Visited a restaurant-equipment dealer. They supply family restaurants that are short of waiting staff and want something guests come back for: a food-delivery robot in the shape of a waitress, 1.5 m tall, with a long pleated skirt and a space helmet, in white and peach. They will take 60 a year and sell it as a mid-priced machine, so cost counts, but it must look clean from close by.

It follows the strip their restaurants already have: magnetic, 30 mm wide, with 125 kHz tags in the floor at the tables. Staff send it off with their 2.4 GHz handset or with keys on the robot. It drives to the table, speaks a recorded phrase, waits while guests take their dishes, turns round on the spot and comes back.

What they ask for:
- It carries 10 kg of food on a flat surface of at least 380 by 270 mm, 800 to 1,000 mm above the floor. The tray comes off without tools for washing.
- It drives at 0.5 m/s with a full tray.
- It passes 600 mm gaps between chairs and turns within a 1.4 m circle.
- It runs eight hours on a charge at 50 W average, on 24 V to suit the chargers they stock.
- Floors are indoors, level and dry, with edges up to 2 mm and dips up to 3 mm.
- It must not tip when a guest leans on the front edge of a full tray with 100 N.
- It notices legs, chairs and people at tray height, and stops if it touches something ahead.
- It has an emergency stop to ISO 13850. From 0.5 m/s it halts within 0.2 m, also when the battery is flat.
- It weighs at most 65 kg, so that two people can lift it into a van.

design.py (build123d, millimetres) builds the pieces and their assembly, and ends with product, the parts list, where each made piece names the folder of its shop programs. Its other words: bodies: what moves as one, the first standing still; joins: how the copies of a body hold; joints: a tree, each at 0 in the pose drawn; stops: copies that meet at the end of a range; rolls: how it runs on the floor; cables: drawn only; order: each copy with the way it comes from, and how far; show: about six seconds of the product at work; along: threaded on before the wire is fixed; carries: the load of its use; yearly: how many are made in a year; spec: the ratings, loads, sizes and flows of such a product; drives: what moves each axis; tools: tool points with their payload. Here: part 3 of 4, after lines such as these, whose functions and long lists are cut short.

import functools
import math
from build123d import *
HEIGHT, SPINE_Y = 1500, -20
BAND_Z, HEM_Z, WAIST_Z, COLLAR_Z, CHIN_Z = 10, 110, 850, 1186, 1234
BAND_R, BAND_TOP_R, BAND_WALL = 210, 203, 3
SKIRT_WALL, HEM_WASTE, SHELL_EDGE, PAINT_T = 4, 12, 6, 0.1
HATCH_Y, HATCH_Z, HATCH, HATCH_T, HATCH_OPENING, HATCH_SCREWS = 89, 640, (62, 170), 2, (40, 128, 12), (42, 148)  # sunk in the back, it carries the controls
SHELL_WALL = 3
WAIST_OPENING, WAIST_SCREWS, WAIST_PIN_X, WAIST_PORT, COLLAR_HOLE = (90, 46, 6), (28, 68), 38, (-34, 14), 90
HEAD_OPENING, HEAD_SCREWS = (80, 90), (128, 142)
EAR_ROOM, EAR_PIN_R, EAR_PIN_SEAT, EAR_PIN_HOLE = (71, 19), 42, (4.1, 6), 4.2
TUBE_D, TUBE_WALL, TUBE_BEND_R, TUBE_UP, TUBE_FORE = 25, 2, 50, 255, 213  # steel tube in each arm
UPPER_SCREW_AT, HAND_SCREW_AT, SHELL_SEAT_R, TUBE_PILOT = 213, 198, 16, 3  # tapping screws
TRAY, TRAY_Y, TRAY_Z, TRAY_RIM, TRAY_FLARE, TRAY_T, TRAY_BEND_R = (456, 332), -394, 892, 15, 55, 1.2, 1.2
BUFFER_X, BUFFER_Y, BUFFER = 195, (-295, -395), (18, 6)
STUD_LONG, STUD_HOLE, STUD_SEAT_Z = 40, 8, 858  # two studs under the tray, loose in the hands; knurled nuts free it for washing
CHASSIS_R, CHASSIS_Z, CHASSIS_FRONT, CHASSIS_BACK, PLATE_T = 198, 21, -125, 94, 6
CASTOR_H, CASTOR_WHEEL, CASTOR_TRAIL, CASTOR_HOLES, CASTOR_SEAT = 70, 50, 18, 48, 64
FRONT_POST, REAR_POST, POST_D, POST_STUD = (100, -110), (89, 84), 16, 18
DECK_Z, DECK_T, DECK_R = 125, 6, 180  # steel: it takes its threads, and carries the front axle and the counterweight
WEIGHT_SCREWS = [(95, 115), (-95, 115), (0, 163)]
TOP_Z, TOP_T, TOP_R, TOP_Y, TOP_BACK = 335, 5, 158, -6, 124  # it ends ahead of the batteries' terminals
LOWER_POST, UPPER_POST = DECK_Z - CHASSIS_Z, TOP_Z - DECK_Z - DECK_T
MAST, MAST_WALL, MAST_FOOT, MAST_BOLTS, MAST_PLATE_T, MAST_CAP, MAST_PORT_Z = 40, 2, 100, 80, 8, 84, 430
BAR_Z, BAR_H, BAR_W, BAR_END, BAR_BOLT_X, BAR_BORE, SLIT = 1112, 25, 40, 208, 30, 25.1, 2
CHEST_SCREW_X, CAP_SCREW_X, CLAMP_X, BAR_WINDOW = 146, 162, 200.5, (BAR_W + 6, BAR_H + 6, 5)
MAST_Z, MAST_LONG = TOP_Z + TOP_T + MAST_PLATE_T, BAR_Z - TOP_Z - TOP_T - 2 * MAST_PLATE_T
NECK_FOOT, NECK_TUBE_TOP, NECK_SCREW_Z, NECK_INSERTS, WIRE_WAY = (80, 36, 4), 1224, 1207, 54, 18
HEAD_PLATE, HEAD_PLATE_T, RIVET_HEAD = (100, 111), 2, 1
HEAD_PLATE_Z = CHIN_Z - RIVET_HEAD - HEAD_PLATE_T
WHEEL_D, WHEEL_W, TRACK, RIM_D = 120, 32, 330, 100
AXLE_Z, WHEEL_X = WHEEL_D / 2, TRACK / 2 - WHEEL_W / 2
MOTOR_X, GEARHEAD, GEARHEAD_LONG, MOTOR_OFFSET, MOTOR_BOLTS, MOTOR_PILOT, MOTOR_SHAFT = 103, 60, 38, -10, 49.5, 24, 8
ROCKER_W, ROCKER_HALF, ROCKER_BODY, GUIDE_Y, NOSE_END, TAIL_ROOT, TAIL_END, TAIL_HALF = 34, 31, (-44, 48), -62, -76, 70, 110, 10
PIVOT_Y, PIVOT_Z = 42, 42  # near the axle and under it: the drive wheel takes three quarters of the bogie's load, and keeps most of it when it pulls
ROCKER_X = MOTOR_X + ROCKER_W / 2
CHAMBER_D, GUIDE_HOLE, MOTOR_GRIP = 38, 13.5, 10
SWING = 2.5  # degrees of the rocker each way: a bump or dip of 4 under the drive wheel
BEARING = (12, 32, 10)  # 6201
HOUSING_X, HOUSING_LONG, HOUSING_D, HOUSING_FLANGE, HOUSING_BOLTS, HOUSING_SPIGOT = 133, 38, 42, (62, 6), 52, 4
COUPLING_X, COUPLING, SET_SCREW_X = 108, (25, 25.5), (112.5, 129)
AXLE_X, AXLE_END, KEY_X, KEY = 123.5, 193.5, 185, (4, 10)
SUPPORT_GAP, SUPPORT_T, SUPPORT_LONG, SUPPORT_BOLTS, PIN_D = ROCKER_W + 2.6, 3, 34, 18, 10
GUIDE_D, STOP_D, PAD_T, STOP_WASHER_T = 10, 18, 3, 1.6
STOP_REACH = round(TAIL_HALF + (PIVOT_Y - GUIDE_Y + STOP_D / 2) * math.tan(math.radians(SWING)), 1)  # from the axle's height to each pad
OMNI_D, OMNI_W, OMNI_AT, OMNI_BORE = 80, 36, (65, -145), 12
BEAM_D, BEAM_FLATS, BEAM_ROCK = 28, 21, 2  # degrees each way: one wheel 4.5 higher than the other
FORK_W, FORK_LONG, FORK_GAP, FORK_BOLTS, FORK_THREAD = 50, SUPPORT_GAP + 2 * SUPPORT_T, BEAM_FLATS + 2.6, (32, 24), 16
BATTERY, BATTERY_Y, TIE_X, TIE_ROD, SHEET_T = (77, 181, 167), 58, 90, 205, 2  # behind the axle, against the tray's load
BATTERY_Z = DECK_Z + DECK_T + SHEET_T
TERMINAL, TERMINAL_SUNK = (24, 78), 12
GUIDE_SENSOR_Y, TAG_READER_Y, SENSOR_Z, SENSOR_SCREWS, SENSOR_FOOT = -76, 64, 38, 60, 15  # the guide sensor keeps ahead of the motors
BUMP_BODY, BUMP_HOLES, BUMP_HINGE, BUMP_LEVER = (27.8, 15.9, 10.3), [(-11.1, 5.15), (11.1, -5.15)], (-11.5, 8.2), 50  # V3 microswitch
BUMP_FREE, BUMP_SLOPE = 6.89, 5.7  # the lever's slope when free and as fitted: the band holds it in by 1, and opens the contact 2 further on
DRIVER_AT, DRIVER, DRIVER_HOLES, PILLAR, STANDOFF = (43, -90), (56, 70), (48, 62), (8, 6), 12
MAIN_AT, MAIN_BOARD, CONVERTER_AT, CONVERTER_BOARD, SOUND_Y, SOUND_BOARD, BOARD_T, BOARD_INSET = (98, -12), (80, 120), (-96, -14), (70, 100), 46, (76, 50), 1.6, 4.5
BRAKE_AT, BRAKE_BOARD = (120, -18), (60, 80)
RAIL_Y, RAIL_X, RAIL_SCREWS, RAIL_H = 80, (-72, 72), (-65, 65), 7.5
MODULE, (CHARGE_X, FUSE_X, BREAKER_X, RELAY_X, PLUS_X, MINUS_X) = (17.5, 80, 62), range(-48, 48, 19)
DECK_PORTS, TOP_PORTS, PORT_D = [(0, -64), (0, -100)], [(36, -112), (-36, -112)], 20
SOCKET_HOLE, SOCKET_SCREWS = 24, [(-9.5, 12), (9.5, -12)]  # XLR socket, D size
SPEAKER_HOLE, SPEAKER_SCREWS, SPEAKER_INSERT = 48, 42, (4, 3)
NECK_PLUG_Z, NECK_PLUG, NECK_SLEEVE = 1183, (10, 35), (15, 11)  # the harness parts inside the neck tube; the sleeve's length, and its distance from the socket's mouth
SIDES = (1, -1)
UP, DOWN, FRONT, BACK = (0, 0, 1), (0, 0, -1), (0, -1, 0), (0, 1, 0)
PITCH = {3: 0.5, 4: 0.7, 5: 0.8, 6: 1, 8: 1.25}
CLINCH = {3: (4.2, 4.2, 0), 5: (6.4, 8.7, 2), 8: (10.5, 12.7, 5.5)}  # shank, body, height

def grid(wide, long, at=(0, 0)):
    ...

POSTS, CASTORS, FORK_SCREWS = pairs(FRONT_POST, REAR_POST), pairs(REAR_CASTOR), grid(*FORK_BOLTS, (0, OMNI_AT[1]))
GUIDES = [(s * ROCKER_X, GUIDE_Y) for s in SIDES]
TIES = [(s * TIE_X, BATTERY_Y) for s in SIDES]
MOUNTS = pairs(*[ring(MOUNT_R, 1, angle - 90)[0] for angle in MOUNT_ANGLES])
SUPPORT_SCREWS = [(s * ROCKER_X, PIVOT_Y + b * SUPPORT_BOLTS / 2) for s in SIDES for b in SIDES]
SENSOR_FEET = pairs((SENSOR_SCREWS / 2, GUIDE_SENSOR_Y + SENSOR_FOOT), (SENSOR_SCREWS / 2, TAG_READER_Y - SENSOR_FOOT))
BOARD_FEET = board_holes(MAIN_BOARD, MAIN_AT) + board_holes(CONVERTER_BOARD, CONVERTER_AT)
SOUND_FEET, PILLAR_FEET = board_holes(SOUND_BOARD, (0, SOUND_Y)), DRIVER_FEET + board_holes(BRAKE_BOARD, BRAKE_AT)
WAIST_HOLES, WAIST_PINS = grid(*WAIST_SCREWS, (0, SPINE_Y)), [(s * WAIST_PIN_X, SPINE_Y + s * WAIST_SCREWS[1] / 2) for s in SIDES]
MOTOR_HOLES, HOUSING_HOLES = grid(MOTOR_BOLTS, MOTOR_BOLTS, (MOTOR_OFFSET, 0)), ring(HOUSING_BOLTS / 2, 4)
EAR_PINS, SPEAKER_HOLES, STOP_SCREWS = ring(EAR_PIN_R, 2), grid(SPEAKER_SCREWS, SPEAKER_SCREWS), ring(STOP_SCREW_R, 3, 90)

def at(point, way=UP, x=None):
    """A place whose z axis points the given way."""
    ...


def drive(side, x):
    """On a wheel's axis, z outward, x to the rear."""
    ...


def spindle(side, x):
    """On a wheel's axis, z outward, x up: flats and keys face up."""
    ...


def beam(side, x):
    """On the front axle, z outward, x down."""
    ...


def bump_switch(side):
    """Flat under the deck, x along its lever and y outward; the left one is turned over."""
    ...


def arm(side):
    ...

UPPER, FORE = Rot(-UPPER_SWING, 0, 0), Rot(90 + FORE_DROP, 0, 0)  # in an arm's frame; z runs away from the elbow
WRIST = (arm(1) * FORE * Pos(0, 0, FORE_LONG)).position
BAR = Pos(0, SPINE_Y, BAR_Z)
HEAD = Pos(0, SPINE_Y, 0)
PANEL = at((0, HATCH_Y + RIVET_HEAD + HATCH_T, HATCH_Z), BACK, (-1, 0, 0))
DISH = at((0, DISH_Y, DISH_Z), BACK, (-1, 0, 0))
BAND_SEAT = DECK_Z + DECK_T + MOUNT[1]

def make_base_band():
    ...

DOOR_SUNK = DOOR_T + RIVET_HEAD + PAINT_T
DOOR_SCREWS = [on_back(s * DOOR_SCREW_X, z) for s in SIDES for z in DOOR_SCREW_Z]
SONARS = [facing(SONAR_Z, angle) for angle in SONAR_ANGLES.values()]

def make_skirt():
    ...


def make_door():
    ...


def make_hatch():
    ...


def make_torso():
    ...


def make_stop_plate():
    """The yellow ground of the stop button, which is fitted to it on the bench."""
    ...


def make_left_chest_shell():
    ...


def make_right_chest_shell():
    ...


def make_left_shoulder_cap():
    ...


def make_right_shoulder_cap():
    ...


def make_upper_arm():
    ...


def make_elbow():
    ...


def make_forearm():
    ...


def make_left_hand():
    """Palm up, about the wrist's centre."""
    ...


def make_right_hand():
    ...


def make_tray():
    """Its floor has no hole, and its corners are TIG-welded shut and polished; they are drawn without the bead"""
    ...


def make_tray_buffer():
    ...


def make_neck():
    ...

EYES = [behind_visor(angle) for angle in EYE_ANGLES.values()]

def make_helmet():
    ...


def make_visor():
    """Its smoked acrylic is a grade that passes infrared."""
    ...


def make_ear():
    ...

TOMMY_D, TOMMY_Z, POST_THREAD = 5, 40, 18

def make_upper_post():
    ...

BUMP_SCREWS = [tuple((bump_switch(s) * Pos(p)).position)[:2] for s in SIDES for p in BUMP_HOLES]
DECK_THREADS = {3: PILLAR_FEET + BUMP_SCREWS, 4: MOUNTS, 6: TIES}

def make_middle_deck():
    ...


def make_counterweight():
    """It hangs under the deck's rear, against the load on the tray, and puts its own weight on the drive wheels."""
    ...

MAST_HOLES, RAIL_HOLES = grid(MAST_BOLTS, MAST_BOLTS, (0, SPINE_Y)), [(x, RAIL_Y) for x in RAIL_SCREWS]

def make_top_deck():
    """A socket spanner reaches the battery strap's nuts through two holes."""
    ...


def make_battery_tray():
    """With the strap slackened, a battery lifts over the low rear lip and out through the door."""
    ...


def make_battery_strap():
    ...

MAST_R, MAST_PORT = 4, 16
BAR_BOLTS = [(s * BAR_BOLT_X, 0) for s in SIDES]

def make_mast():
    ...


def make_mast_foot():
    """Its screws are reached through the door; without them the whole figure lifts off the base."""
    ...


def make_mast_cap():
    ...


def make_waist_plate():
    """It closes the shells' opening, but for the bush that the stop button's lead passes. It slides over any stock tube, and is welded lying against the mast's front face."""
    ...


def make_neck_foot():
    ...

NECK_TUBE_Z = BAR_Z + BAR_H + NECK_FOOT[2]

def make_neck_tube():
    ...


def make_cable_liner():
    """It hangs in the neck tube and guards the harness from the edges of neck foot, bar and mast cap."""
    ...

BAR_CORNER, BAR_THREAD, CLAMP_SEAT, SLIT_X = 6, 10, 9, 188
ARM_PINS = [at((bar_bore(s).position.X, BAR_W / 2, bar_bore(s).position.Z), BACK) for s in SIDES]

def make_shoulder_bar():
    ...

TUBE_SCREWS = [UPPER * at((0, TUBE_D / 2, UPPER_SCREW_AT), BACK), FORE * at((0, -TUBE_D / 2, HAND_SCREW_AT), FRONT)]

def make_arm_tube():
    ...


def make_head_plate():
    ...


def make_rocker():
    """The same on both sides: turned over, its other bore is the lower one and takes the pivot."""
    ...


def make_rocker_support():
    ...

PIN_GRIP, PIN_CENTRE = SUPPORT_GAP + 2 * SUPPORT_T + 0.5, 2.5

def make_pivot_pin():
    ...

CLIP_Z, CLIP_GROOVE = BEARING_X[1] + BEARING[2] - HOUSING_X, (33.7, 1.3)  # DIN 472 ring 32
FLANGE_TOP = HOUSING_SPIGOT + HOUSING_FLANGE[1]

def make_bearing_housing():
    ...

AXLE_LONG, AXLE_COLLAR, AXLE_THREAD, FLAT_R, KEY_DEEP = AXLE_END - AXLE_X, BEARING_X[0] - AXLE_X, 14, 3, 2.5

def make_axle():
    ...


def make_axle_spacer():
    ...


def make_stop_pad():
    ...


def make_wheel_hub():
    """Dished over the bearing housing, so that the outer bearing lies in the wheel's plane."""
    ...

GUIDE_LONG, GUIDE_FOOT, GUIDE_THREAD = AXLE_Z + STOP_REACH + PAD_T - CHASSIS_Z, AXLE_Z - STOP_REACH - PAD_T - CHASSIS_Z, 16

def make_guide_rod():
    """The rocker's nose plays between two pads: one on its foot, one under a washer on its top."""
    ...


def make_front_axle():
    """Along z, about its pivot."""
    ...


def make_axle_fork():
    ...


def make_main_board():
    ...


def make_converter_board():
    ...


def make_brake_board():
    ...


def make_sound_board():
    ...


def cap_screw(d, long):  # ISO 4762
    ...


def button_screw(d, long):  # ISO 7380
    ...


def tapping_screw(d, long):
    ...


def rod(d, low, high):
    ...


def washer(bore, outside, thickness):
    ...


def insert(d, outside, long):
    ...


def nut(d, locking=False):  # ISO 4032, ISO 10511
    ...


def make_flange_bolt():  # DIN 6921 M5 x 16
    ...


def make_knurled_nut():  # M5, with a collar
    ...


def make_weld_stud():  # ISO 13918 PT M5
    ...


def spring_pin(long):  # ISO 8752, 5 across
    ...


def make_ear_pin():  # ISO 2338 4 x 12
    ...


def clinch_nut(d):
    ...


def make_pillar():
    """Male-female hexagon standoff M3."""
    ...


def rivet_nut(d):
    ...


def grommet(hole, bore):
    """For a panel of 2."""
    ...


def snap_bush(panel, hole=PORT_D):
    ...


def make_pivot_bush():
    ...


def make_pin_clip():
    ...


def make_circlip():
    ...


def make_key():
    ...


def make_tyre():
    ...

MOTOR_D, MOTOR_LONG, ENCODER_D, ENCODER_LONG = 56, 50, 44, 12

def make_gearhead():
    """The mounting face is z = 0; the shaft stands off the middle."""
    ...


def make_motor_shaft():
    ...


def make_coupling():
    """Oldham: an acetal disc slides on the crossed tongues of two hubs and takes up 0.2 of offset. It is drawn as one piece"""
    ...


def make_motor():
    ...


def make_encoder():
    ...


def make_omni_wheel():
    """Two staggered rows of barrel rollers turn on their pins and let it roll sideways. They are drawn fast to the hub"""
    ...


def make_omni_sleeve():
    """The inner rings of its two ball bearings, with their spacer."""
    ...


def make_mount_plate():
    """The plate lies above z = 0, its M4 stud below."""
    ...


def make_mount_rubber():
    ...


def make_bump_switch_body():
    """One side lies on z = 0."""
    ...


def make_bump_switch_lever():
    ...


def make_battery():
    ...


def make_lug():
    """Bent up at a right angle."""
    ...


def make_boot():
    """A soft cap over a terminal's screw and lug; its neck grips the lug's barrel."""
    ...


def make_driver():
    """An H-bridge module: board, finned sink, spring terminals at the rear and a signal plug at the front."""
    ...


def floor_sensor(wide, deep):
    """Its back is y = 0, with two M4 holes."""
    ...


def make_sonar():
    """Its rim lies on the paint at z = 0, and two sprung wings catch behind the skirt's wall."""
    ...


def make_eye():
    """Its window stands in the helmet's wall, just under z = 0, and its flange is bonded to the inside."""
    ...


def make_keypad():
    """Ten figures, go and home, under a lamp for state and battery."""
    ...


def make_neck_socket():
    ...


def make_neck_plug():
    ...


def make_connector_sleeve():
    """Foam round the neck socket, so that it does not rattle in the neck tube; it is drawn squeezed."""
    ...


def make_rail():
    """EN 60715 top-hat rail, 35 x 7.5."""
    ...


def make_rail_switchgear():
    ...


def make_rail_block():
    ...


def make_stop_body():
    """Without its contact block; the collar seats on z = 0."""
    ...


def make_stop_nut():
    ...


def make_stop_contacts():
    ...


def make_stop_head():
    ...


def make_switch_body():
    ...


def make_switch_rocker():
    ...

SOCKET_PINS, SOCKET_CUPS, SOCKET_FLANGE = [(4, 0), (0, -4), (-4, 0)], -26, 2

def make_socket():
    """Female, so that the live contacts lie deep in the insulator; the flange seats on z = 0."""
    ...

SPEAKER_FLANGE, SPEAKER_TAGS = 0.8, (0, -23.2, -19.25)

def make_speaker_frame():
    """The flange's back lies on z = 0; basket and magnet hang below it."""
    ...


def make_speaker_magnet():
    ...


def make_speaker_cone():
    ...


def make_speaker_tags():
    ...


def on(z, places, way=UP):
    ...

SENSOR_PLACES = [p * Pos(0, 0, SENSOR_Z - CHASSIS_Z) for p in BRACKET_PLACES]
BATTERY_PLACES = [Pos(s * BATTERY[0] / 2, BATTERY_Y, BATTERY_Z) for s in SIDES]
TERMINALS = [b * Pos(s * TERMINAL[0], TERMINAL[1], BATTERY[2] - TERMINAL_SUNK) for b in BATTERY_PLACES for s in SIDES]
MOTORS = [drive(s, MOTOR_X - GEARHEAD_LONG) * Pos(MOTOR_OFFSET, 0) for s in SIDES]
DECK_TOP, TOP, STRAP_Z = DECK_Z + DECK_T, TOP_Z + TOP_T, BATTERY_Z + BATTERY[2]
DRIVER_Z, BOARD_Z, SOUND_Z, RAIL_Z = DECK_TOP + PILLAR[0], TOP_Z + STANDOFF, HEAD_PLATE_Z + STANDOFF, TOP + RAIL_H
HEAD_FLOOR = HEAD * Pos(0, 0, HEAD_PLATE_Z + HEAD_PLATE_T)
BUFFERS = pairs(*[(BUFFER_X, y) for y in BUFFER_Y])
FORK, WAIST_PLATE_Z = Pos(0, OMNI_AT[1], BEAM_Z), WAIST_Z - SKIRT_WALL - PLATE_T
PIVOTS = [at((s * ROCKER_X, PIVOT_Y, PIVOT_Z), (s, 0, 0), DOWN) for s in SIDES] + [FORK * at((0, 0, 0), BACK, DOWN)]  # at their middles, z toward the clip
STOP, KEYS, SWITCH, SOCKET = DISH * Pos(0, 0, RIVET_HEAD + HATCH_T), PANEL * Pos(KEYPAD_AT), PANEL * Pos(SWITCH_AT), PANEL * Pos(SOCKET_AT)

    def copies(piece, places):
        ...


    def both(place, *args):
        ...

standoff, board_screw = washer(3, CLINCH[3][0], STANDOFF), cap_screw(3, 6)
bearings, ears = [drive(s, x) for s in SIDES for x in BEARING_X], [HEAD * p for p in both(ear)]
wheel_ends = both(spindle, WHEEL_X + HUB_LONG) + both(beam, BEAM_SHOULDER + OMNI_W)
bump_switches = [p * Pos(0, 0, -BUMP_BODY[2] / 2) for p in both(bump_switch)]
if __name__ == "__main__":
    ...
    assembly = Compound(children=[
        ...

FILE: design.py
        SENSOR_PLACES[1] * floor_sensor(90, 28),  # Tag reader-1
        *copies(button_screw(4, 8), [p * at((s * SENSOR_SCREWS / 2, -SHEET_T, 0), FRONT) for p in SENSOR_PLACES for s in SIDES]),  # Sensor screw
        *copies(make_rocker_support(), [Pos(s * ROCKER_X, PIVOT_Y, CHASSIS_Z) for s in SIDES]),  # Rocker support
        *copies(button_screw(6, 10), on(CHASSIS_Z + SUPPORT_T, SUPPORT_SCREWS)),  # Support screw
        *copies(make_pivot_pin(), [p * Pos(0, 0, -FORK_LONG / 2) for p in PIVOTS]),  # Pivot pin
        *copies(make_pin_clip(), [p * Pos(0, 0, PIN_GRIP - FORK_LONG / 2) for p in PIVOTS]),  # Pin clip
        *copies(make_guide_rod(), on(CHASSIS_Z, GUIDES)),  # Guide rod
        *copies(button_screw(6, 16), on(CHASSIS_Z - PLATE_T, GUIDES, DOWN) + on(CHASSIS_Z + GUIDE_LONG + STOP_WASHER_T, GUIDES)),  # Guide screw
        *copies(make_stop_pad(), on(CHASSIS_Z + GUIDE_FOOT, GUIDES) + on(AXLE_Z + STOP_REACH, GUIDES)),  # Stop pad
        *copies(washer(6.4, STOP_D, STOP_WASHER_T), on(CHASSIS_Z + GUIDE_LONG, GUIDES)),  # Stop washer
        *copies(make_rocker(), both(drive, MOTOR_X)),  # Rocker
        *copies(make_pivot_bush(), [p * at((0, 0, s * wide / 2), (0, 0, s)) for p, wide in zip(PIVOTS, (ROCKER_W, ROCKER_W, BEAM_FLATS)) for s in SIDES]),  # Pivot bush
        *copies(make_gearhead(), both(drive, MOTOR_X)),  # Gearhead
        *copies(make_motor(), MOTORS),  # Motor
        *copies(make_encoder(), [p * Pos(0, 0, -MOTOR_LONG) for p in MOTORS]),  # Encoder
        *copies(make_motor_shaft(), both(spindle, MOTOR_X)),  # Motor shaft
        *copies(cap_screw(4, 16), [drive(s, MOTOR_X + MOTOR_GRIP) * Pos(p) for s in SIDES for p in MOTOR_HOLES]),  # Motor screw
        *copies(make_bearing_housing(), both(drive, HOUSING_X)),  # Bearing housing
        *copies(cap_screw(5, 14), [drive(s, HOUSING_X + FLANGE_TOP) * Pos(p) for s in SIDES for p in HOUSING_HOLES]),  # Housing screw
        *copies(washer(18.6, BEARING[1], BEARING[2]), bearings),  # Bearing outer ring
        *copies(washer(BEARING[0], 18.4, BEARING[2]), bearings),  # Bearing inner ring
        *copies(make_circlip(), both(drive, HOUSING_X + CLIP_Z)),  # Circlip
        *copies(make_axle(), both(spindle, AXLE_X)),  # Axle
        *copies(make_axle_spacer(), [p * Pos(0, 0, BEARING[2]) for p in bearings]),  # Axle spacer
        *copies(make_coupling(), both(spindle, COUPLING_X)),  # Coupling
        *copies(rod(4, -6, 0), [at((s * x, 0, AXLE_Z + FLAT_R + 6)) for s in SIDES for x in SET_SCREW_X]),  # Set screw
        *copies(make_key(), [at((s * KEY_X, 0, AXLE_Z + BEARING[0] / 2 - KEY_DEEP)) for s in SIDES]),  # Key
        *copies(make_wheel_hub(), both(spindle, WHEEL_X)),  # Wheel hub
        *copies(make_tyre(), both(spindle, WHEEL_X)),  # Tyre
        *copies(washer(5.3, 15, 1), wheel_ends),  # Large washer
        *copies(button_screw(5, 12), [p * Pos(0, 0, 1) for p in wheel_ends]),  # Wheel screw
        Pos(0, 0, DECK_Z) * make_middle_deck(),  # Middle deck-1
        FORK * make_axle_fork(),  # Axle fork-1
        *copies(cap_screw(6, 20), on(DECK_TOP, FORK_SCREWS)),  # Fork screw
        FORK * at((0, 0, 0), (1, 0, 0)) * make_front_axle(),  # Front axle-1
        *copies(make_omni_wheel(), both(beam, OMNI_AT[0])),  # Omni wheel
        *copies(make_omni_sleeve(), both(beam, OMNI_AT[0])),  # Omni sleeve
        Pos(0, 0, DECK_Z) * make_counterweight(),  # Counterweight-1
        *copies(cap_screw(8, 20), on(DECK_TOP, WEIGHT_SCREWS)),  # Weight screw
        *copies(make_bump_switch_body(), bump_switches),  # Bump switch body
        *copies(make_bump_switch_lever(), [p * Pos(BUMP_HINGE) * Rot(0, 0, BUMP_SLOPE - BUMP_FREE) * Pos(-Vector(BUMP_HINGE)) for p in bump_switches]),  # Bump switch lever
        *copies(cap_screw(3, 16), on(DECK_Z - BUMP_BODY[2], BUMP_SCREWS, DOWN)),  # Bump switch screw
        *copies(make_mount_plate(), on(DECK_TOP, MOUNTS)),  # Mount foot
        *copies(make_mount_rubber(), on(DECK_TOP, MOUNTS)),  # Mount rubber
        *copies(make_mount_plate(), on(BAND_SEAT, MOUNTS, DOWN)),  # Mount head
        *copies(make_pillar(), on(DECK_TOP, PILLAR_FEET)),  # Driver pillar
        *copies(clinch_nut(5), on(TOP_Z, RAIL_HOLES, DOWN)),  # Clinch nut M5
        *copies(clinch_nut(8), on(TOP_Z, MAST_HOLES, DOWN)),  # Clinch nut M8
        *copies(standoff, on(TOP_Z, BOARD_FEET) + [HEAD * p for p in on(HEAD_PLATE_Z, SOUND_FEET)]),  # Standoff
        *copies(snap_bush(DECK_T), on(DECK_TOP, DECK_PORTS)),  # Deck bushing
        *copies(make_upper_post(), on(DECK_TOP, POSTS)),  # Upper post
        Pos(0, BATTERY_Y, DECK_TOP) * make_battery_tray(),  # Battery tray-1
        *copies(rod(6, -TIE_ROD, 0), on(DECK_Z + TIE_ROD, TIES)),  # Tie rod
        *copies(nut(6), on(BATTERY_Z, TIES)),  # Tie nut
        *copies(nut(6, True), on(STRAP_Z + SHEET_T, TIES)),  # Strap nut
        *copies(make_battery(), BATTERY_PLACES),  # Battery
        Pos(0, BATTERY_Y, STRAP_Z) * make_battery_strap(),  # Battery strap-1
        *copies(make_lug(), TERMINALS),  # Cable lug
        *copies(button_screw(5, 8), [p * Pos(0, 0, 1) for p in TERMINALS]),  # Terminal screw
        *copies(make_boot(), TERMINALS),  # Terminal boot
        *copies(make_driver(), [Pos(s * DRIVER_AT[0], DRIVER_AT[1], DRIVER_Z) for s in SIDES]),  # Motor driver
        Pos(*BRAKE_AT, DRIVER_Z) * make_brake_board(),  # Brake board-1
        *copies(board_screw, on(DRIVER_Z + BOARD_T, PILLAR_FEET) + on(BOARD_Z + BOARD_T, BOARD_FEET) + [HEAD * p for p in on(SOUND_Z + BOARD_T, SOUND_FEET)]),  # Board screw
        Pos(0, 0, TOP_Z) * make_top_deck(),  # Top deck-1
        *copies(snap_bush(TOP_T), on(TOP, TOP_PORTS)),  # Top bushing
        *copies(nut(8, True), on(TOP, POSTS)),  # Post nut
        Pos(*MAIN_AT, BOARD_Z) * make_main_board(),  # Main board-1
        Pos(*CONVERTER_AT, BOARD_Z) * make_converter_board(),  # Converter board-1
        Pos(0, RAIL_Y, TOP) * make_rail(),  # Mounting rail-1
        *copies(button_screw(5, 10), on(TOP + 1, RAIL_HOLES)),  # Rail screw
        Pos(CHARGE_X, RAIL_Y, RAIL_Z) * make_rail_switchgear(),  # Charge fuse holder-1
        Pos(FUSE_X, RAIL_Y, RAIL_Z) * make_rail_switchgear(),  # Fuse holder-1
        Pos(BREAKER_X, RAIL_Y, RAIL_Z) * make_rail_switchgear(),  # Breaker-1
        Pos(RELAY_X, RAIL_Y, RAIL_Z) * make_rail_switchgear(),  # Drive relay-1
        *copies(make_rail_block(), [Pos(x, RAIL_Y, RAIL_Z) for x in (PLUS_X, MINUS_X)]),  # Terminal block
        Pos(0, SPINE_Y, TOP) * make_mast_foot(),  # Mast foot-1
        Pos(0, SPINE_Y, MAST_Z) * make_mast(),  # Mast-1
        Pos(0, 0, WAIST_PLATE_Z) * make_waist_plate(),  # Waist plate-1
        *copies(spring_pin(20), on(WAIST_PLATE_Z, WAIST_PINS, DOWN)),  # Waist pin
        Pos(WAIST_PORT[0], SPINE_Y, WAIST_PLATE_Z + PLATE_T) * snap_bush(PLATE_T, WAIST_PORT[1]),  # Waist bushing-1
        Pos(0, SPINE_Y, BAR_Z - MAST_PLATE_T) * make_mast_cap(),  # Mast cap-1
        *copies(cap_screw(8, 20), on(MAST_Z, MAST_HOLES)),  # Mast screw
        at((MAST / 2, SPINE_Y, MAST_PORT_Z), (1, 0, 0)) * grommet(MAST_PORT, 12),  # Mast grommet-1
        make_base_band(),  # Base band-1
        *copies(washer(4.3, 9, 0.8), on(BAND_SEAT + BAND_WALL, MOUNTS)),  # Band washer
        *copies(nut(4, True), on(BAND_SEAT + BAND_WALL + 0.8, MOUNTS)),  # Band nut
        make_skirt(),  # Skirt-1
        *copies(rivet_nut(5), [PANEL * Pos(*p, -HATCH_T - RIVET_HEAD) for p in grid(*HATCH_SCREWS)] + [p * Pos(0, 0, -DOOR_SUNK) for p in DOOR_SCREWS]),  # Skirt rivet nut
        *copies(make_sonar(), [p * Pos(0, 0, PAINT_T) for p in SONARS]),  # Ultrasonic sensor
        make_door(),  # Door-1

        *copies(button_screw(5, 20), [p * Pos(0, 0, PAINT_T) for p in DOOR_SCREWS]),  # Door screw
        PANEL * make_hatch(),  # Hatch-1
        *copies(button_screw(5, 20), [PANEL * Pos(p) for p in grid(*HATCH_SCREWS)]),  # Hatch screw
        KEYS * make_keypad(),  # Keypad-1
        *copies(rivet_nut(4), [DISH * Pos(p) for p in STOP_SCREWS]),  # Torso rivet nut
        DISH * Pos(0, 0, RIVET_HEAD) * make_stop_plate(),  # Stop plate-1
        *copies(button_screw(4, 16), [STOP * Pos(p) for p in STOP_SCREWS]),  # Stop plate screw
        STOP * make_stop_body(),  # Stop button body-1
        STOP * make_stop_head(),  # Stop button head-1
        STOP * make_stop_nut(),  # Stop button nut-1
        STOP * make_stop_contacts(),  # Stop button contacts-1
        SWITCH * make_switch_body(),  # Main switch body-1
        SWITCH * make_switch_rocker(),  # Main switch rocker-1
        SOCKET * make_socket(),  # Charge socket-1
        *copies(button_screw(3, 10), [SOCKET * Pos(*p, SOCKET_FLANGE) for p in SOCKET_SCREWS]),  # Socket screw
        *copies(nut(3, True), [SOCKET * at((*p, -HATCH_T), DOWN) for p in SOCKET_SCREWS]),  # Socket nut
        make_torso(),  # Torso-1
        *copies(make_flange_bolt(), on(WAIST_Z + SHELL_WALL, WAIST_HOLES)),  # Waist screw
        BAR * make_shoulder_bar(),  # Shoulder bar-1
        BAR * Pos(0, 0, BAR_H) * make_neck_foot(),  # Neck foot-1
        Pos(0, SPINE_Y, NECK_TUBE_Z) * make_neck_tube(),  # Neck tube-1
        at((0, SPINE_Y, NECK_TUBE_Z), DOWN) * make_cable_liner(),  # Cable liner-1
        HEAD * Pos(0, 0, NECK_PLUG_Z) * make_neck_socket(),  # Neck socket-1
        HEAD * Pos(0, 0, NECK_PLUG_Z) * make_neck_plug(),  # Neck plug-1
        HEAD * Pos(0, 0, NECK_PLUG_Z - sum(NECK_SLEEVE)) * make_connector_sleeve(),  # Connector sleeve-1
        *copies(cap_screw(8, 40), [BAR * p for p in on(BAR_H + NECK_FOOT[2], BAR_BOLTS)]),  # Bar screw
        make_left_chest_shell(),  # Left chest shell-1
        make_right_chest_shell(),  # Right chest shell-1
        *copies(button_screw(4, 12), [BAR * Pos(s * CHEST_SCREW_X, 0, BAR_H + 3.5) for s in SIDES]),  # Chest screw
        *copies(make_arm_tube(), both(arm)),  # Arm tube
        *copies(spring_pin(BAR_W), [BAR * p for p in ARM_PINS]),  # Arm pin
        *copies(cap_screw(5, 30), [BAR * at((s * CLAMP_X, BAR_W / 2 - CLAMP_SEAT, BAR_H / 2), BACK) for s in SIDES]),  # Clamp screw
        *copies(make_upper_arm(), [p * UPPER for p in both(arm)]),  # Upper arm
        *copies(make_elbow(), both(arm)),  # Elbow
        *copies(make_forearm(), [p * FORE for p in both(arm)]),  # Forearm
        Pos(WRIST) * make_left_hand(),  # Left hand-1
        Pos(-WRIST.X, WRIST.Y, WRIST.Z) * make_right_hand(),  # Right hand-1
        *copies(tapping_screw(3.5, 9.5), [p * q * Pos(0, 0, SHELL_SEAT_R - TUBE_D / 2) for p in both(arm) for q in TUBE_SCREWS] + [HEAD * at((0, SHELL_SEAT_R, NECK_SCREW_Z), BACK)]),  # Shell screw
        make_left_shoulder_cap(),  # Left shoulder cap-1
        make_right_shoulder_cap(),  # Right shoulder cap-1
        *copies(cap_screw(4, 16), [BAR * at((s * CAP_SCREW_X, BAR_W / 2 + 8, BAR_H / 2), BACK) for s in SIDES]),  # Cap screw
        HEAD * make_neck(),  # Neck-1
        *copies(insert(4, 5, 8), [HEAD * p for p in on(HEAD_PLATE_Z, grid(NECK_INSERTS, NECK_INSERTS))]),  # Neck insert
        HEAD * Pos(0, 0, HEAD_PLATE_Z) * make_head_plate(),  # Head plate-1
        *copies(button_screw(4, 8), [HEAD_FLOOR * Pos(p) for p in grid(NECK_INSERTS, NECK_INSERTS)]),  # Neck screw
        HEAD_FLOOR * grommet(PORT_D, 15),  # Head grommet-1
        HEAD * Pos(0, SOUND_Y, SOUND_Z) * make_sound_board(),  # Sound board-1
        HEAD * make_helmet(),  # Helmet-1
        HEAD * make_visor(),  # Visor-1
        *copies(make_eye(), [HEAD * p for p in EYES]),  # Infrared sensor
        *copies(rivet_nut(4), [HEAD * p for p in on(CHIN_Z, grid(*HEAD_SCREWS), DOWN)]),  # Helmet rivet nut
        *copies(button_screw(4, 16), [HEAD * p for p in on(HEAD_PLATE_Z, grid(*HEAD_SCREWS), DOWN)]),  # Helmet screw
        *copies(make_speaker_frame(), ears),  # Speaker frame
        *copies(make_speaker_magnet(), ears),  # Speaker magnet
        *copies(make_speaker_cone(), ears),  # Speaker cone
        *copies(make_speaker_tags(), ears),  # Speaker tags
        *copies(insert(3, *SPEAKER_INSERT), [p * Pos(q) for p in ears for q in SPEAKER_HOLES]),  # Speaker insert
        *copies(button_screw(3, 6), [p * Pos(*q, SPEAKER_FLANGE) for p in ears for q in SPEAKER_HOLES]),  # Speaker screw
        *copies(make_ear(), ears),  # Ear disc
        *copies(make_ear_pin(), [p * at((*q, EAR_PIN_SEAT[1]), DOWN) for p in ears for q in EAR_PINS]),  # Ear pin
        *copies(make_tray_buffer(), on(TRAY_Z - BUFFER[1], BUFFERS)),  # Tray buffer
        Pos(0, TRAY_Y, TRAY_Z) * make_tray(),  # Tray-1
        *copies(make_weld_stud(), on(TRAY_Z, BUFFERS[:2], DOWN)),  # Tray stud
        *copies(make_knurled_nut(), on(STUD_SEAT_Z, BUFFERS[:2], DOWN)),  # Tray nut
    ])


# ---- What the product is made of, and how it goes together
def made(name, material, finish, **more):
    return {name: {"folder": name.lower().replace(" ", "_"), "material": material, "finish": finish, **more}}


def unit(name, material, finish, grams, **more):
    return {"bought": name, "material": material, "finish": finish, "grams": grams, **more}


def thread(d, start, end, male=False, pitch=None):
    return {"male": male, "d": d, "pitch": pitch or PITCH[d], "from": list(start), "to": list(end)}


def through(d, places, low, high):
    return [thread(d, (*p, high), (*p, low)) for p in places]


def some(name, *numbers):
    return [f"{name}-{k}" for k in numbers]


def run(name, first, last):
    return some(name, *range(first, last + 1))


def put(names, way=UP, travel=30, **more):
    return {"put": [names] if isinstance(names, str) else names, "from": [round(v, 4) for v in way], "travel": travel, **more}


def group(name, first, *then):
    return {"group": name, "steps": [{"put": [first]}, *then]}


def axis_of(place):
    return tuple(Plane(place).z_dir)


WHITE, PEACH, STEEL, ALLOY, SHEET_ALLOY, FREE_STEEL = "white paint", "#eba278 paint", "mild steel S235", "aluminium 6061-T6", "aluminium 5052-H32", "free-cutting steel 11SMnPb30"
GEAR_MOTOR = "DC gear motor 24 V 25 W, 60 mm spur gearbox 30:1, 100 rpm, 2.2 N m, Hall encoder"
CASTOR = "swivel castor, top plate 60 x 60, 50 x 20 polyurethane, offset 18, 40 kg"
OMNI = "double-row omni wheel 80 x 36, polyurethane rollers, two ball bearings, bore 12, 40 kg"
BAND_MOUNT = "rubber buffer mount 10 x 10 M4, two studs 10 mm"
BUMP_SWITCH = "lever microswitch V3, long lever 50 mm, 5 A 250 V"
STOP_BUTTON = "emergency stop button 22 mm, 40 mm head, twist release, 1 NC"
MAIN_SWITCH = "round rocker switch, hole 23, on-off, 16 A 250 V"
SPEAKER = "full-range loudspeaker 52 x 52 x 32, 8 ohm, 5 W"
POST_THREADS = lambda long: [thread(8, (0, 0, 0), (0, 0, POST_THREAD)), thread(8, (0, 0, long + POST_STUD), (0, 0, long + 3), True)]
SENSOR_THREADS = [thread(4, (s * SENSOR_SCREWS / 2, 0, 0), (s * SENSOR_SCREWS / 2, 8, 0)) for s in SIDES]
# Machine screws and set screws without a lock nut are set with medium threadlocker
FASTENERS = {"ISO4762 M3x6": ["Board screw"], "ISO4762 M3x16": ["Bump switch screw"], "ISO4762 M4x16": ["Motor screw", "Cap screw"], "ISO4762 M5x14": ["Housing screw"], "ISO4762 M5x30": ["Clamp screw"],
             "ISO4762 M6x20": ["Fork screw"], "ISO4762 M8x20": ["Weight screw", "Mast screw"], "ISO7380 M8x25": ["Castor arm screw"], "ISO4762 M8x40": ["Bar screw"],
             "ISO7380 M3x6": ["Speaker screw"], "ISO7380 M3x10": ["Socket screw"], "ISO7380 M4x8": ["Sensor screw", "Neck screw"], "ISO7380 M4x12": ["Chest screw"],
             "ISO7380 M4x16": ["Helmet screw", "Stop plate screw"], "ISO7380 M5x8": ["Bracket screw", "Terminal screw"], "ISO7380 M5x10": ["Rail screw"], "ISO7380 M5x12": ["Wheel screw"],
             "ISO7380 M6x8": ["Castor screw"], "ISO7380 M6x10": ["Support screw"], "ISO7380 M6x16": ["Guide screw"], "ISO7380 M8x20": ["Post screw"], "ISO4026 M4x6": ["Set screw"],
             "TAPPING 3.5x9.5": ["Shell screw"], f"ROD M6x{TIE_ROD}": ["Tie rod"], "ISO4032 M6": ["Tie nut"], "ISO10511 M3": ["Socket nut"], "ISO7040 M6": ["Strap nut"], "ISO7040 M8": ["Post nut"],
             "ISO10511 M4": ["Band nut"], "ISO7089 M4": ["Band washer"],
             "DIN466 M5": ["Tray nut"], "ISO2338 4x12": ["Ear pin"], "DIN6799 8": ["Pin clip"], "CLINCH M5": ["Clinch nut M5"], f"STANDOFF M3x{STANDOFF}": ["Standoff"],
             "INSERT M3x3": ["Speaker insert"], "INSERT M4x8": ["Neck insert"], "BEARING 6201": ["Bearing outer ring", "Bearing inner ring"]}
PIECES = {
    **made("Base band", "ABS", PEACH), **made("Skirt", "PA6", WHITE), **made("Door", "ABS", WHITE), **made("Hatch", SHEET_ALLOY, WHITE), **made("Torso", "PA6", WHITE),
    **made("Left chest shell", "PA12", PEACH), **made("Right chest shell", "PA12", PEACH), **made("Left shoulder cap", "PA12", PEACH), **made("Right shoulder cap", "PA12", PEACH),
    **made("Upper arm", "PA12", WHITE), **made("Elbow", "PA12", PEACH), **made("Forearm", "PA12", WHITE), **made("Left hand", "PA12", WHITE), **made("Right hand", "PA12", WHITE),
    **made("Neck", "PA12", WHITE), **made("Helmet", "PA6", WHITE), **made("Visor", "acrylic", "black plastic"), **made("Ear disc", "ABS", "chrome"),
    **made("Tray", "stainless steel 304", "stainless steel"), **made("Tray buffer", "rubber NBR", "grey rubber"),
    **made("Chassis plate", STEEL, "dark grey paint", threads=through(6, SUPPORT_SCREWS, -PLATE_T, 0) + through(5, SENSOR_FEET, -PLATE_T, 0)),
    **made("Castor arm", STEEL, "dark grey paint"), **made("Lower post", FREE_STEEL, "zinc steel", threads=POST_THREADS(LOWER_POST)),
    **made("Front axle", "steel C45", "blackened steel"), **made("Axle fork", ALLOY, "aluminium"), **made("Counterweight", STEEL, "dark grey paint"),
    **made("Upper post", FREE_STEEL, "zinc steel", threads=POST_THREADS(UPPER_POST)), **made("Top deck", SHEET_ALLOY, "aluminium"),
    **made("Middle deck", STEEL, "dark grey paint", threads=[t for d, places in DECK_THREADS.items() for t in through(d, places, 0, DECK_T)]),
    **made("Battery tray", SHEET_ALLOY, "aluminium"), **made("Battery strap", STEEL, "zinc steel"), **made("Sensor bracket", SHEET_ALLOY, "aluminium"),
    **made("Mast", STEEL, "dark grey paint"), **made("Mast foot", STEEL, "dark grey paint"), **made("Mast cap", STEEL, "dark grey paint"), **made("Waist plate", STEEL, "dark grey paint"),
    **made("Neck foot", STEEL, "zinc steel"), **made("Neck tube", STEEL, "zinc steel"), **made("Shoulder bar", ALLOY, "aluminium"), **made("Arm tube", STEEL, "zinc steel"),
    **made("Head plate", SHEET_ALLOY, WHITE), **made("Stop plate", SHEET_ALLOY, "yellow paint"),
    **made("Rocker", ALLOY, "aluminium"), **made("Rocker support", STEEL, "zinc steel"), **made("Pivot pin", "stainless steel 303", "stainless steel"),
    **made("Bearing housing", ALLOY, "aluminium"), **made("Axle", "steel C45", "blackened steel"), **made("Axle spacer", FREE_STEEL, "blackened steel"),
    **made("Wheel hub", ALLOY, "aluminium"), **made("Guide rod", FREE_STEEL, "zinc steel"),
    **made("Cable liner", "ABS", "white plastic"), **made("Stop pad", "rubber NBR", "black rubber"),
    **made("Main board", "FR4", "green"), **made("Converter board", "FR4", "green"), **made("Brake board", "FR4", "green"), **made("Sound board", "FR4", "green"),
    **{name: {"bought": size} for size, names in FASTENERS.items() for name in names},
    **{name: {"bought": "ISO7380 M5x20", "material": "zinc steel", "finish": WHITE} for name in ("Hatch screw", "Door screw")},
    "Gearhead": unit(GEAR_MOTOR, "aluminium and steel", "aluminium", 430, threads=through(4, MOTOR_HOLES, -10, 0)),
    "Motor": unit(GEAR_MOTOR, "zinc steel", "black paint", 640), "Encoder": unit(GEAR_MOTOR, "pa6", "black plastic", 25), "Motor shaft": unit(GEAR_MOTOR, "steel C45", "steel", 12),
    "Castor plate": unit(CASTOR, "zinc steel", "zinc steel", 86), "Castor fork": unit(CASTOR, "zinc steel", "zinc steel", 93), "Castor wheel": unit(CASTOR, "polyurethane rubber", "grey rubber", 33),
    "Omni wheel": unit(OMNI, "pa6 and polyurethane", "dark grey plastic", 190), "Omni sleeve": unit(OMNI, "steel", "steel", 40),
    **{name: unit(BAND_MOUNT, "zinc steel", "zinc steel", 1.5, threads=[thread(4, (0, 0, 0), (0, 0, -10), True)]) for name in ("Mount foot", "Mount head")},
    "Mount rubber": unit(BAND_MOUNT, "rubber, 55 shore a", "black rubber", 0.7, flexible=True),
    "Bump switch body": unit(BUMP_SWITCH, "pbt", "black plastic", 6.1), "Bump switch lever": unit(BUMP_SWITCH, "stainless steel 304", "stainless steel", 1),
    "Tyre": unit("polyurethane wheel band 120 x 32, bore 100, 85 Shore A", "polyurethane rubber", "dark red rubber", 130),
    "Coupling": unit("Oldham coupling 25 x 25.5, bores 8 and 8, acetal disc, 4 N m", "aluminium and acetal", "aluminium", 24,
                     threads=[thread(4, (COUPLING[0] / 2, 0, x - COUPLING_X), (MOTOR_SHAFT / 2, 0, x - COUPLING_X)) for x in SET_SCREW_X]),
    "Pivot bush": unit("flanged plain bush 10 x 12 x 10, flange 18, plastic", "filled pa6 with solid lubricant", "dark grey plastic", 0.7),
    "Circlip": unit("bore circlip DIN 472 32 x 1.2, groove 33.7 x 1.3", "spring steel", "blackened spring steel", 2.3, flexible=True),
    "Key": unit("parallel key DIN6885 A 4 x 4 x 10, steel C45", "steel C45", "bright steel", 1.1),
    "Large washer": unit("large or penny washer ISO7093 M5, 15 x 1, zinc steel", "zinc steel", "zinc steel", 1.2),
    "Stop washer": unit("large or penny washer ISO7093 M6, 18 x 1.6, zinc steel", "zinc steel", "zinc steel", 2.8),
    **{name: unit(f"slotted spring pin ISO 8752 5 x {long}, heavy duty, 17.54 kN", "spring steel", "oiled spring steel", grams) for name, long, grams in (("Arm pin", BAR_W, 3.7), ("Waist pin", 20, 1.8))},
    "Waist screw": unit("hex flange bolt M5 x 16, class 8.8, zinc plated, DIN 6921", "steel, class 8.8", "zinc steel", 4.9, threads=[thread(5, (0, 0, -1.6), (0, 0, -16), True)]),
    "Tray stud": unit(f"weld stud M5 x {STUD_LONG}, ISO 13918 PT, stainless steel A2", "stainless steel 304", "stainless steel", 5.2, threads=[thread(5, (0, 0, 2), (0, 0, STUD_LONG), True)]),
    "Driver pillar": unit("male-female hexagon standoff M3 x 8 + 6, 5.5 across flats, brass", "brass", "brass", 1.78,
                   threads=[thread(3, (0, 0, -0.75), (0, 0, -PILLAR[1]), True), thread(3, (0, 0, PILLAR[0]), (0, 0, PILLAR[0] - PILLAR[1]))]),
    "Clinch nut M8": unit("self-clinching nut M8, hole 10.5, zinc steel", "zinc steel", "zinc steel", 3.5, threads=[thread(8, (0, 0, CLINCH[8][2]), (0, 0, -0.9))]),
    "Skirt rivet nut": unit("blind rivet nut M5, flat head, sheet 3-5.5, steel", "zinc steel", "zinc steel", 2.2, threads=[thread(5, (0, 0, -9), (0, 0, -14.5))]),
    **{name: unit("blind rivet nut M4, flat head, sheet 0.5-3, steel", "zinc steel", "zinc steel", 1.4, threads=[thread(4, (0, 0, -5.5), (0, 0, -10))]) for name in ("Helmet rivet nut", "Torso rivet nut")},
    **{name: unit(f"rubber grommet for a {hole} mm hole, {hole} x {bore}, 2 mm panel", "rubber", "black rubber", 2, flexible=True) for name, hole, bore in (("Mast grommet", MAST_PORT, 12), ("Head grommet", PORT_D, 15))},
    **{name: unit(f"nylon snap bushing, hole {hole}, bore {hole - 3}, {panel} mm panel", "pa6", "black plastic", 1, flexible=True)
       for name, hole, panel in (("Deck bushing", PORT_D, DECK_T), ("Top bushing", PORT_D, TOP_T), ("Waist bushing", WAIST_PORT[1], PLATE_T))},
    "Battery": unit("sealed lead-acid battery 12 V 22 Ah, 181 x 77 x 167, M5 terminals", "lead in ABS", "dark grey plastic", 6400,
                    threads=through(5, [(s * TERMINAL[0], TERMINAL[1]) for s in SIDES], BATTERY[2] - TERMINAL_SUNK - 10, BATTERY[2] - TERMINAL_SUNK)),
    "Cable lug": unit("ring terminal M5, 2.5 mm2, bent 90 degrees", "copper", "tin", 1.5),
    "Terminal boot": unit("insulating boot for an M5 battery terminal, cable 2.5 mm2", "rubber", "black rubber", 2.5),
    "Motor driver": unit("H-bridge motor driver module 24 V 10 A, PWM and direction, current limit", "FR4 and aluminium", "black aluminium", 75),
    "Guide sensor": unit("magnetic guide sensor, 8 points, 12 V 50 mA, open collector", "aluminium", "black aluminium", 110, threads=SENSOR_THREADS),
    "Tag reader": unit("RFID floor tag reader 125 kHz, 12 V 80 mA, serial at 5 V", "ABS", "blue plastic", 90, threads=SENSOR_THREADS),
    "Ultrasonic sensor": unit("flush ultrasonic distance sensor, snap-in, hole 18, 0.2 to 3 m, 60 degrees, 5 V 15 mA", "pa6", WHITE, 9),
    "Infrared sensor": unit("infrared time-of-flight area sensor, 8 x 8 zones, 90 degrees, 0.02 to 2 m, hole 18, one-wire serial bus, 5 V 60 mA", "pc", "black plastic", 6),
    "Keypad": unit("self-adhesive membrane keypad, 3 x 4 keys and LED, 46 x 60, 5 V", "PET", "dark grey plastic", 4),
    "Neck socket": unit("circular cable socket M8, 8 pins, straight, 30 V, 1.5 A", "pa6 and brass", "black plastic", 7, threads=[thread(8, (0, 0, 0), (0, 0, -6), pitch=1)]),
    "Neck plug": unit("circular cable plug M8, 8 pins, straight, 30 V, 1.5 A", "pa6 and brass", "black plastic", 7, threads=[thread(8, (0, 0, 0), (0, 0, -5), True, 1)]),
    "Connector sleeve": unit("self-adhesive EPDM foam sleeve, slit, 9 x 26 x 15", "EPDM foam", "black rubber", 0.6),
    "Mounting rail": unit("top-hat rail 35 x 7.5, 144 long", "zinc steel", "zinc steel", 48),
    **{name: unit(f"DIN rail fuse holder with fuse 10 x 38, {amperes} A 32 V", "pa6", "white plastic", 60) for name, amperes in (("Fuse holder", 15), ("Charge fuse holder", 8))},
    "Breaker": unit("DIN rail DC circuit breaker, 1 pole, 10 A 60 V", "pa6", "white plastic", 110),
    "Drive relay": unit("DIN rail power relay, coil 24 V 1 W, contact 16 A 30 V", "pa6", "grey plastic", 90),
    "Terminal block": unit("DIN rail distribution terminal block, 5 ways, 32 A", "pa6", "grey plastic", 45),
    "Stop button body": unit(STOP_BUTTON, "pa6", "yellow plastic", 14, threads=[thread(22, (0, 0, -13), (0, 0, -0.5), True, 1.5)]),
    "Stop button head": unit(STOP_BUTTON, "pa6", "red plastic", 14), "Stop button contacts": unit(STOP_BUTTON, "pa6", "grey plastic", 17),
    "Stop button nut": unit(STOP_BUTTON, "pa6", "grey plastic", 4, threads=[thread(22, (0, 0, -8), (0, 0, -2), pitch=1.5)]),
    "Main switch body": unit(MAIN_SWITCH, "pa6", "black plastic", 6), "Main switch rocker": unit(MAIN_SWITCH, "pc", "black plastic", 2.5),
    "Charge socket": unit("XLR panel socket, female, 3 poles, D size, 16 A 50 V", "zinc alloy and pa6", "nickel", 22),
    "Speaker frame": unit(SPEAKER, "zinc steel", "zinc steel", 67), "Speaker magnet": unit(SPEAKER, "hard ferrite", "black ferrite", 37),
    "Speaker cone": unit(SPEAKER, "paper", "black paper", 1.4, flexible=True), "Speaker tags": unit(SPEAKER, "tinned brass on fibre board", "tin", 0.4),
}

DRIVES = [(1, 1, "left"), (2, -1, "right")]
BODIES, JOINTS, JOINS, DRIVE_GROUPS, ARM_GROUPS = {"frame": ["Chassis plate-1"]}, [], [], [], []
for k, s, side in DRIVES:
    own, pair, four = (lambda *names: [f"{n}-{k}" for n in names]), (2 * k - 1, 2 * k), range(4 * k - 3, 4 * k + 1)
    outer, inner, spacers, bushes, grubs = (some(n, *pair) for n in ("Bearing outer ring", "Bearing inner ring", "Axle spacer", "Pivot bush", "Set screw"))
    out, inward = (s, 0, 0), (-s, 0, 0)
    BODIES[f"{side} rocker"] = own("Rocker", "Gearhead", "Motor", "Encoder", "Bearing housing", "Circlip") + bushes + outer + some("Motor screw", *four) + some("Housing screw", *four)
    BODIES[f"{side} rocker"] += own("Castor arm") + some("Castor arm screw", *pair) + own("Castor plate") + some("Castor screw", *four)
    BODIES[f"{side} wheel"] = own("Axle", "Motor shaft", "Coupling", "Key", "Wheel hub", "Tyre", "Large washer", "Wheel screw") + inner + spacers + grubs
    JOINTS += [{"name": f"{side} suspension", "type": "hinge", "on": "frame", "moves": f"{side} rocker", "at": [s * ROCKER_X, PIVOT_Y, PIVOT_Z], "axis": [1, 0, 0], "range": [-SWING, SWING]},
               {"name": f"{side} wheel", "type": "hinge", "on": f"{side} rocker", "moves": f"{side} wheel", "at": [s * TRACK / 2, 0, AXLE_Z], "axis": [1, 0, 0]}]
    JOINS += [[b, f"Rocker-{k}", "press"] for b in bushes] + [[b, f"Bearing housing-{k}", "press"] for b in outer] + [[b, f"Axle-{k}", "press"] for b in inner]
    JOINS += [own("Tyre", "Wheel hub") + ["glue"], own("Stop pad", "Guide rod") + ["glue"], [f"Stop pad-{k + 2}", f"Stop washer-{k}", "glue"], own("Arm pin") + ["Shoulder bar-1", "press"], own("Arm tube") + ["Shoulder bar-1", "clamp"]]
    JOINS += [own("Elbow", shell) + ["glue"] for shell in ("Upper arm", "Forearm")] + [[buffer, f"{side.title()} hand-1", "glue"] for buffer in some("Tray buffer", k, k + 2)]
    JOINS += [[pin, f"Ear disc-{k}", "glue"] for pin in some("Ear pin", *pair)]
    DRIVE_GROUPS += [
        group(f"{side} spindle", f"Bearing housing-{k}", put([outer[0], inner[0]], out, 40), put(own("Axle"), inward, 70), put(spacers[0], out, 50), put([outer[1], inner[1]], out, 40),
              put(own("Circlip"), out, 30), put(own("Coupling"), inward, 15), put(grubs[1], UP, 12)),
        group(f"{side} rear castor", f"Castor arm-{k}", put(own("Castor plate", "Castor fork", "Castor wheel"), DOWN, 60), put(some("Castor screw", *four), DOWN, 12)),
        group(f"{side} tyred hub", f"Wheel hub-{k}", put(own("Tyre"), out, 50)),
        group(f"{side} drive", f"Rocker-{k}", put(bushes[0], out, 15), put(bushes[1], inward, 15), put(own("Gearhead", "Motor", "Encoder", "Motor shaft"), inward, 30), put(some("Motor screw", *four), out, 45),
              put(f"@{side} spindle", out, 35), put(some("Housing screw", *four), out, 55), put(grubs[0], UP, 35), put(spacers[1], out, 30), put(own("Key"), UP, 10),
              put(f"@{side} tyred hub", out, 50), put(own("Large washer"), out, 10), put(own("Wheel screw"), out, 20), put(f"@{side} rear castor", UP, 80), put(some("Castor arm screw", *pair)))]
    upper, fore, screws = axis_of(arm(s) * UPPER), axis_of(arm(s) * FORE), some("Shell screw", *pair)
    ARM_GROUPS += [group(f"{side} arm", f"Arm tube-{k}", {"put": own("Elbow"), "along": f"Arm tube-{k}"}, put(own("Upper arm"), upper, TUBE_UP), put(screws[0], axis_of(arm(s) * TUBE_SCREWS[0]), 35),
                         put(own("Forearm"), fore, TUBE_FORE), put(f"{side.title()} hand-1", fore, 40), put(screws[1], axis_of(arm(s) * TUBE_SCREWS[1]), 20))]
BODIES["front axle"] = ["Front axle-1"] + run("Pivot bush", 5, 6) + run("Omni sleeve", 1, 2) + run("Large washer", 3, 4) + run("Wheel screw", 3, 4)
JOINTS += [{"name": "front axle", "type": "hinge", "on": "frame", "moves": "front axle", "at": list(FORK.position), "axis": list(BACK), "range": [-BEAM_ROCK, BEAM_ROCK]}]
for (k, s, side), (x, y) in zip(DRIVES, CASTORS):
    BODIES[f"castor fork {k}"], BODIES[f"castor wheel {k}"] = [f"Castor fork-{k}"], [f"Castor wheel-{k}"]
    BODIES[f"{side} front wheel"], BODIES[f"{side} bump lever"] = [f"Omni wheel-{k}"], [f"Bump switch lever-{k}"]
    JOINTS += [{"name": f"castor swivel {k}", "type": "hinge", "on": f"{side} rocker", "moves": f"castor fork {k}", "at": [x, y, CASTOR_H], "axis": [0, 0, 1]},
               {"name": f"castor wheel {k}", "type": "hinge", "on": f"castor fork {k}", "moves": f"castor wheel {k}", "at": [x, y + CASTOR_TRAIL, CASTOR_WHEEL / 2], "axis": [1, 0, 0]},
               {"name": f"{side} front wheel", "type": "hinge", "on": "front axle", "moves": f"{side} front wheel", "at": list(beam(s, OMNI_AT[0]).position), "axis": [1, 0, 0]},
               {"name": f"{side} bump switch", "type": "hinge", "on": "frame", "moves": f"{side} bump lever", "at": list((bump_switch(s) * Pos(BUMP_HINGE)).position), "axis": [0, 0, s],
                "range": [0, BUMP_SLOPE], "holds_by": [f"Bump switch lever-{k}", f"Bump switch body-{k}"]}]
BODIES["stop button"], BODIES["switch rocker"] = ["Stop button head-1"], ["Main switch rocker-1"]
JOINTS += [{"name": "stop button", "type": "slide", "on": "frame", "moves": "stop button", "at": list(STOP.position), "axis": list(FRONT), "range": [0, 5], "holds_by": ["Stop button head-1", "Stop button body-1"]},
           {"name": "main switch", "type": "hinge", "on": "frame", "moves": "switch rocker", "at": list(SWITCH.position), "axis": [1, 0, 0], "range": [0, 20], "holds_by": ["Main switch rocker-1", "Main switch body-1"]}]
MODULES = ["Charge fuse holder-1", "Fuse holder-1", "Breaker-1", "Drive relay-1"] + run("Terminal block", 1, 2)
JOINS += [[name, host, how] for names, host, how in (
    (["Mast foot-1", "Waist plate-1", "Mast cap-1"], "Mast-1", "weld"), (["Neck tube-1"], "Neck foot-1", "weld"),  # MIG fillets
    (run("Tray stud", 1, 2), "Tray-1", "weld"),  # by capacitor discharge, which leaves no mark on the food side
    # Nuts and standoffs are self-clinching: they hold by the sheet flowing into a groove under a knurled collar, not by interference
    (run("Clinch nut M5", 1, 2) + run("Clinch nut M8", 1, 4) + run("Standoff", 1, 8), "Top deck-1", "press"), (run("Standoff", 9, 12), "Head plate-1", "press"),
    (run("Speaker insert", 1, 8), "Helmet-1", "press"), (run("Neck insert", 1, 4), "Neck-1", "press"),  # the knurled inserts are melted in
    (run("Skirt rivet nut", 1, 10), "Skirt-1", "crimp"), (run("Helmet rivet nut", 1, 4), "Helmet-1", "crimp"), (run("Torso rivet nut", 1, 3), "Torso-1", "crimp"),  # rivet nuts are drawn without their bulge
    (run("Pivot bush", 5, 6), "Front axle-1", "press"), (run("Infrared sensor", 1, 3), "Helmet-1", "glue"),
    (["Visor-1"] + run("Ear disc", 1, 2), "Helmet-1", "glue"), (["Cable liner-1"], "Neck foot-1", "glue"), (["Keypad-1"], "Hatch-1", "glue"), (["Main switch body-1"], "Hatch-1", "snap"),
    (run("Waist pin", 1, 2), "Waist plate-1", "press"), (["Waist bushing-1"], "Waist plate-1", "snap"), (run("Ultrasonic sensor", 1, 3), "Skirt-1", "snap"),
    (["Connector sleeve-1"], "Neck socket-1", "glue"), (["Connector sleeve-1"], "Neck tube-1", "press"),
    (run("Deck bushing", 1, 2), "Middle deck-1", "snap"), (run("Top bushing", 1, 2), "Top deck-1", "snap"), (MODULES, "Mounting rail-1", "snap")) for name in names]
JOINS += [[f"Terminal boot-{k}", f"Cable lug-{k}", "press"] for k in range(1, 5)]

ORDER = [
    group("mast", "Mast foot-1", put("Mast-1"), put("Waist plate-1", UP, 280), put("Mast cap-1"), put(run("Waist pin", 1, 2)), put("Waist bushing-1", UP, 15)),
    group("neck post", "Neck foot-1", put("Neck tube-1")), *DRIVE_GROUPS,
    group("front axle", "Front axle-1", put("Pivot bush-5", BACK, 15), put("Pivot bush-6", FRONT, 15),
          *[step for k, s, _ in DRIVES for step in (put([f"Omni wheel-{k}", f"Omni sleeve-{k}"], (s, 0, 0), 45), put(f"Large washer-{k + 2}", (s, 0, 0), 10), put(f"Wheel screw-{k + 2}", (s, 0, 0), 20))]),
    group("axle fork", "Axle fork-1", put("@front axle", DOWN, 60), put("Pivot pin-3", FRONT, 50), put("Pin clip-3", UP, 25)),
    group("guide sensor", "Sensor bracket-1", put("Guide sensor-1", FRONT), put(run("Sensor screw", 1, 2), BACK)),
    group("tag reader", "Sensor bracket-2", put("Tag reader-1", BACK), put(run("Sensor screw", 3, 4), FRONT)),
    group("chassis", "Chassis plate-1", put(run("Guide rod", 1, 2)), put(run("Guide screw", 1, 2), DOWN), put(run("Lower post", 1, 4)), put(run("Post screw", 1, 4), DOWN)),
    {"put": ["@chassis"]}, put("@guide sensor"), put("@tag reader"), put(run("Bracket screw", 1, 4)),
    put(run("Rocker support", 1, 2)), put(run("Support screw", 1, 4), UP, 60), put(run("Stop pad", 1, 2), UP, 50),
    put("@left drive", UP, 160), put("@right drive", UP, 160), *[put(f"Pivot pin-{k}", (-s, 0, 0), 50) for k, s, _ in DRIVES], put(run("Pin clip", 1, 2), UP, 25),
    *[group(f"{side} upper stop", f"Stop washer-{k}", put(f"Stop pad-{k + 2}", DOWN, 10)) for k, _, side in DRIVES], put("@left upper stop"), put("@right upper stop"), put(run("Guide screw", 3, 4)),
    group("middle deck", "Middle deck-1", put(run("Driver pillar", 1, 12), UP, 15), put(run("Deck bushing", 1, 2), UP, 15),
          *[put([f"Mount {part}-{k}" for part in ("foot", "rubber", "head")], UP, 15) for k in range(1, 5)],
          *[put([f"Bump switch {part}-{k}" for part in ("body", "lever")], DOWN) for k in (1, 2)], put(run("Bump switch screw", 1, 4), DOWN),
          put("@axle fork", DOWN), put(run("Fork screw", 1, 4)), put("Counterweight-1", DOWN), put(run("Weight screw", 1, 3))),
    put("@middle deck", UP, 150), put(run("Upper post", 1, 4)), put("Battery tray-1"), put(run("Tie rod", 1, 2)), put(run("Tie nut", 1, 2), UP, TIE_ROD),
    put("Battery-1", UP, 210), put("Battery-2", UP, 210), put("Battery strap-1"), put(run("Strap nut", 1, 2)), put(run("Cable lug", 1, 4)), put(run("Terminal screw", 1, 4)), put(run("Terminal boot", 1, 4)),
    put(run("Motor driver", 1, 2) + ["Brake board-1"]), put(run("Board screw", 1, 12)),
    group("top deck", "Top deck-1", put(run("Clinch nut M5", 1, 2) + run("Clinch nut M8", 1, 4) + run("Standoff", 1, 8), DOWN, 15), put(run("Top bushing", 1, 2), UP, 10),
          put("Mounting rail-1"), put(run("Rail screw", 1, 2)), put(MODULES)),
    put("@top deck"), put(run("Post nut", 1, 4)), put(["Main board-1", "Converter board-1"]), put(run("Board screw", 13, 20)),
    put("@mast", UP, 90), put(run("Mast screw", 1, 4)), put("Mast grommet-1", (1, 0, 0), 10),
    put("Base band-1", UP, BAR_Z), put(run("Band washer", 1, 4)), put(run("Band nut", 1, 4)),
    group("skirt", "Skirt-1", put(run("Skirt rivet nut", 1, 4), BACK, 70), *[put(f"Skirt rivet nut-{k}", axis_of(p)) for k, p in enumerate(DOOR_SCREWS, 5)]),
    put("@skirt", UP, BAR_Z - HEM_Z + 10), *[put(f"Ultrasonic sensor-{k}", axis_of(p)) for k, p in enumerate(SONARS, 1)],
    group("hatch", "Hatch-1", put("Keypad-1", BACK), put(["Main switch body-1", "Main switch rocker-1"], BACK), put("Charge socket-1", BACK), put(run("Socket screw", 1, 2), BACK), put(run("Socket nut", 1, 2), FRONT)),
    put("@hatch", BACK, 110), put(run("Hatch screw", 1, 4), BACK, 70), put("Door-1", BACK, 100), *[put(f"Door screw-{k}", axis_of(p)) for k, p in enumerate(DOOR_SCREWS, 1)],
    group("torso", "Torso-1", put(run("Torso rivet nut", 1, 3), BACK, 45)), put("@torso", UP, 280), put(run("Waist screw", 1, 4), UP, 350),
    group("stop button", "Stop plate-1", put(["Stop button body-1", "Stop button head-1"], BACK), put("Stop button nut-1", FRONT), put("Stop button contacts-1", FRONT)),
    put("@stop button", BACK, 90), put(run("Stop plate screw", 1, 3), BACK, 50),
    put("Shoulder bar-1", (1, 0, 0), 350), put("@neck post", UP, 60), put("Cable liner-1", UP, 130), put(run("Bar screw", 1, 2), UP, 90),
    put("Left chest shell-1", (1, 0, 0), 215), put("Right chest shell-1", (-1, 0, 0), 215), put(run("Chest screw", 1, 2)),
    *ARM_GROUPS, *[put(f"@{side} arm", [-v for v in axis_of(arm(s) * UPPER)], 40) for _, s, side in DRIVES], put(run("Arm pin", 1, 2), BACK, 45), put(run("Clamp screw", 1, 2), BACK, 45),
    *[{"put": [f"{side.title()} shoulder cap-1"], "path": [[0, 0, 50], [s * 16, 3, 15], [0, 0, 90]]} for _, s, side in DRIVES], put(run("Cap screw", 1, 2), BACK, 45),
    *[group(f"{side} ear", f"Ear disc-{k}", put(some("Ear pin", 2 * k - 1, 2 * k), (-s, 0, 0), 10)) for k, s, side in DRIVES],
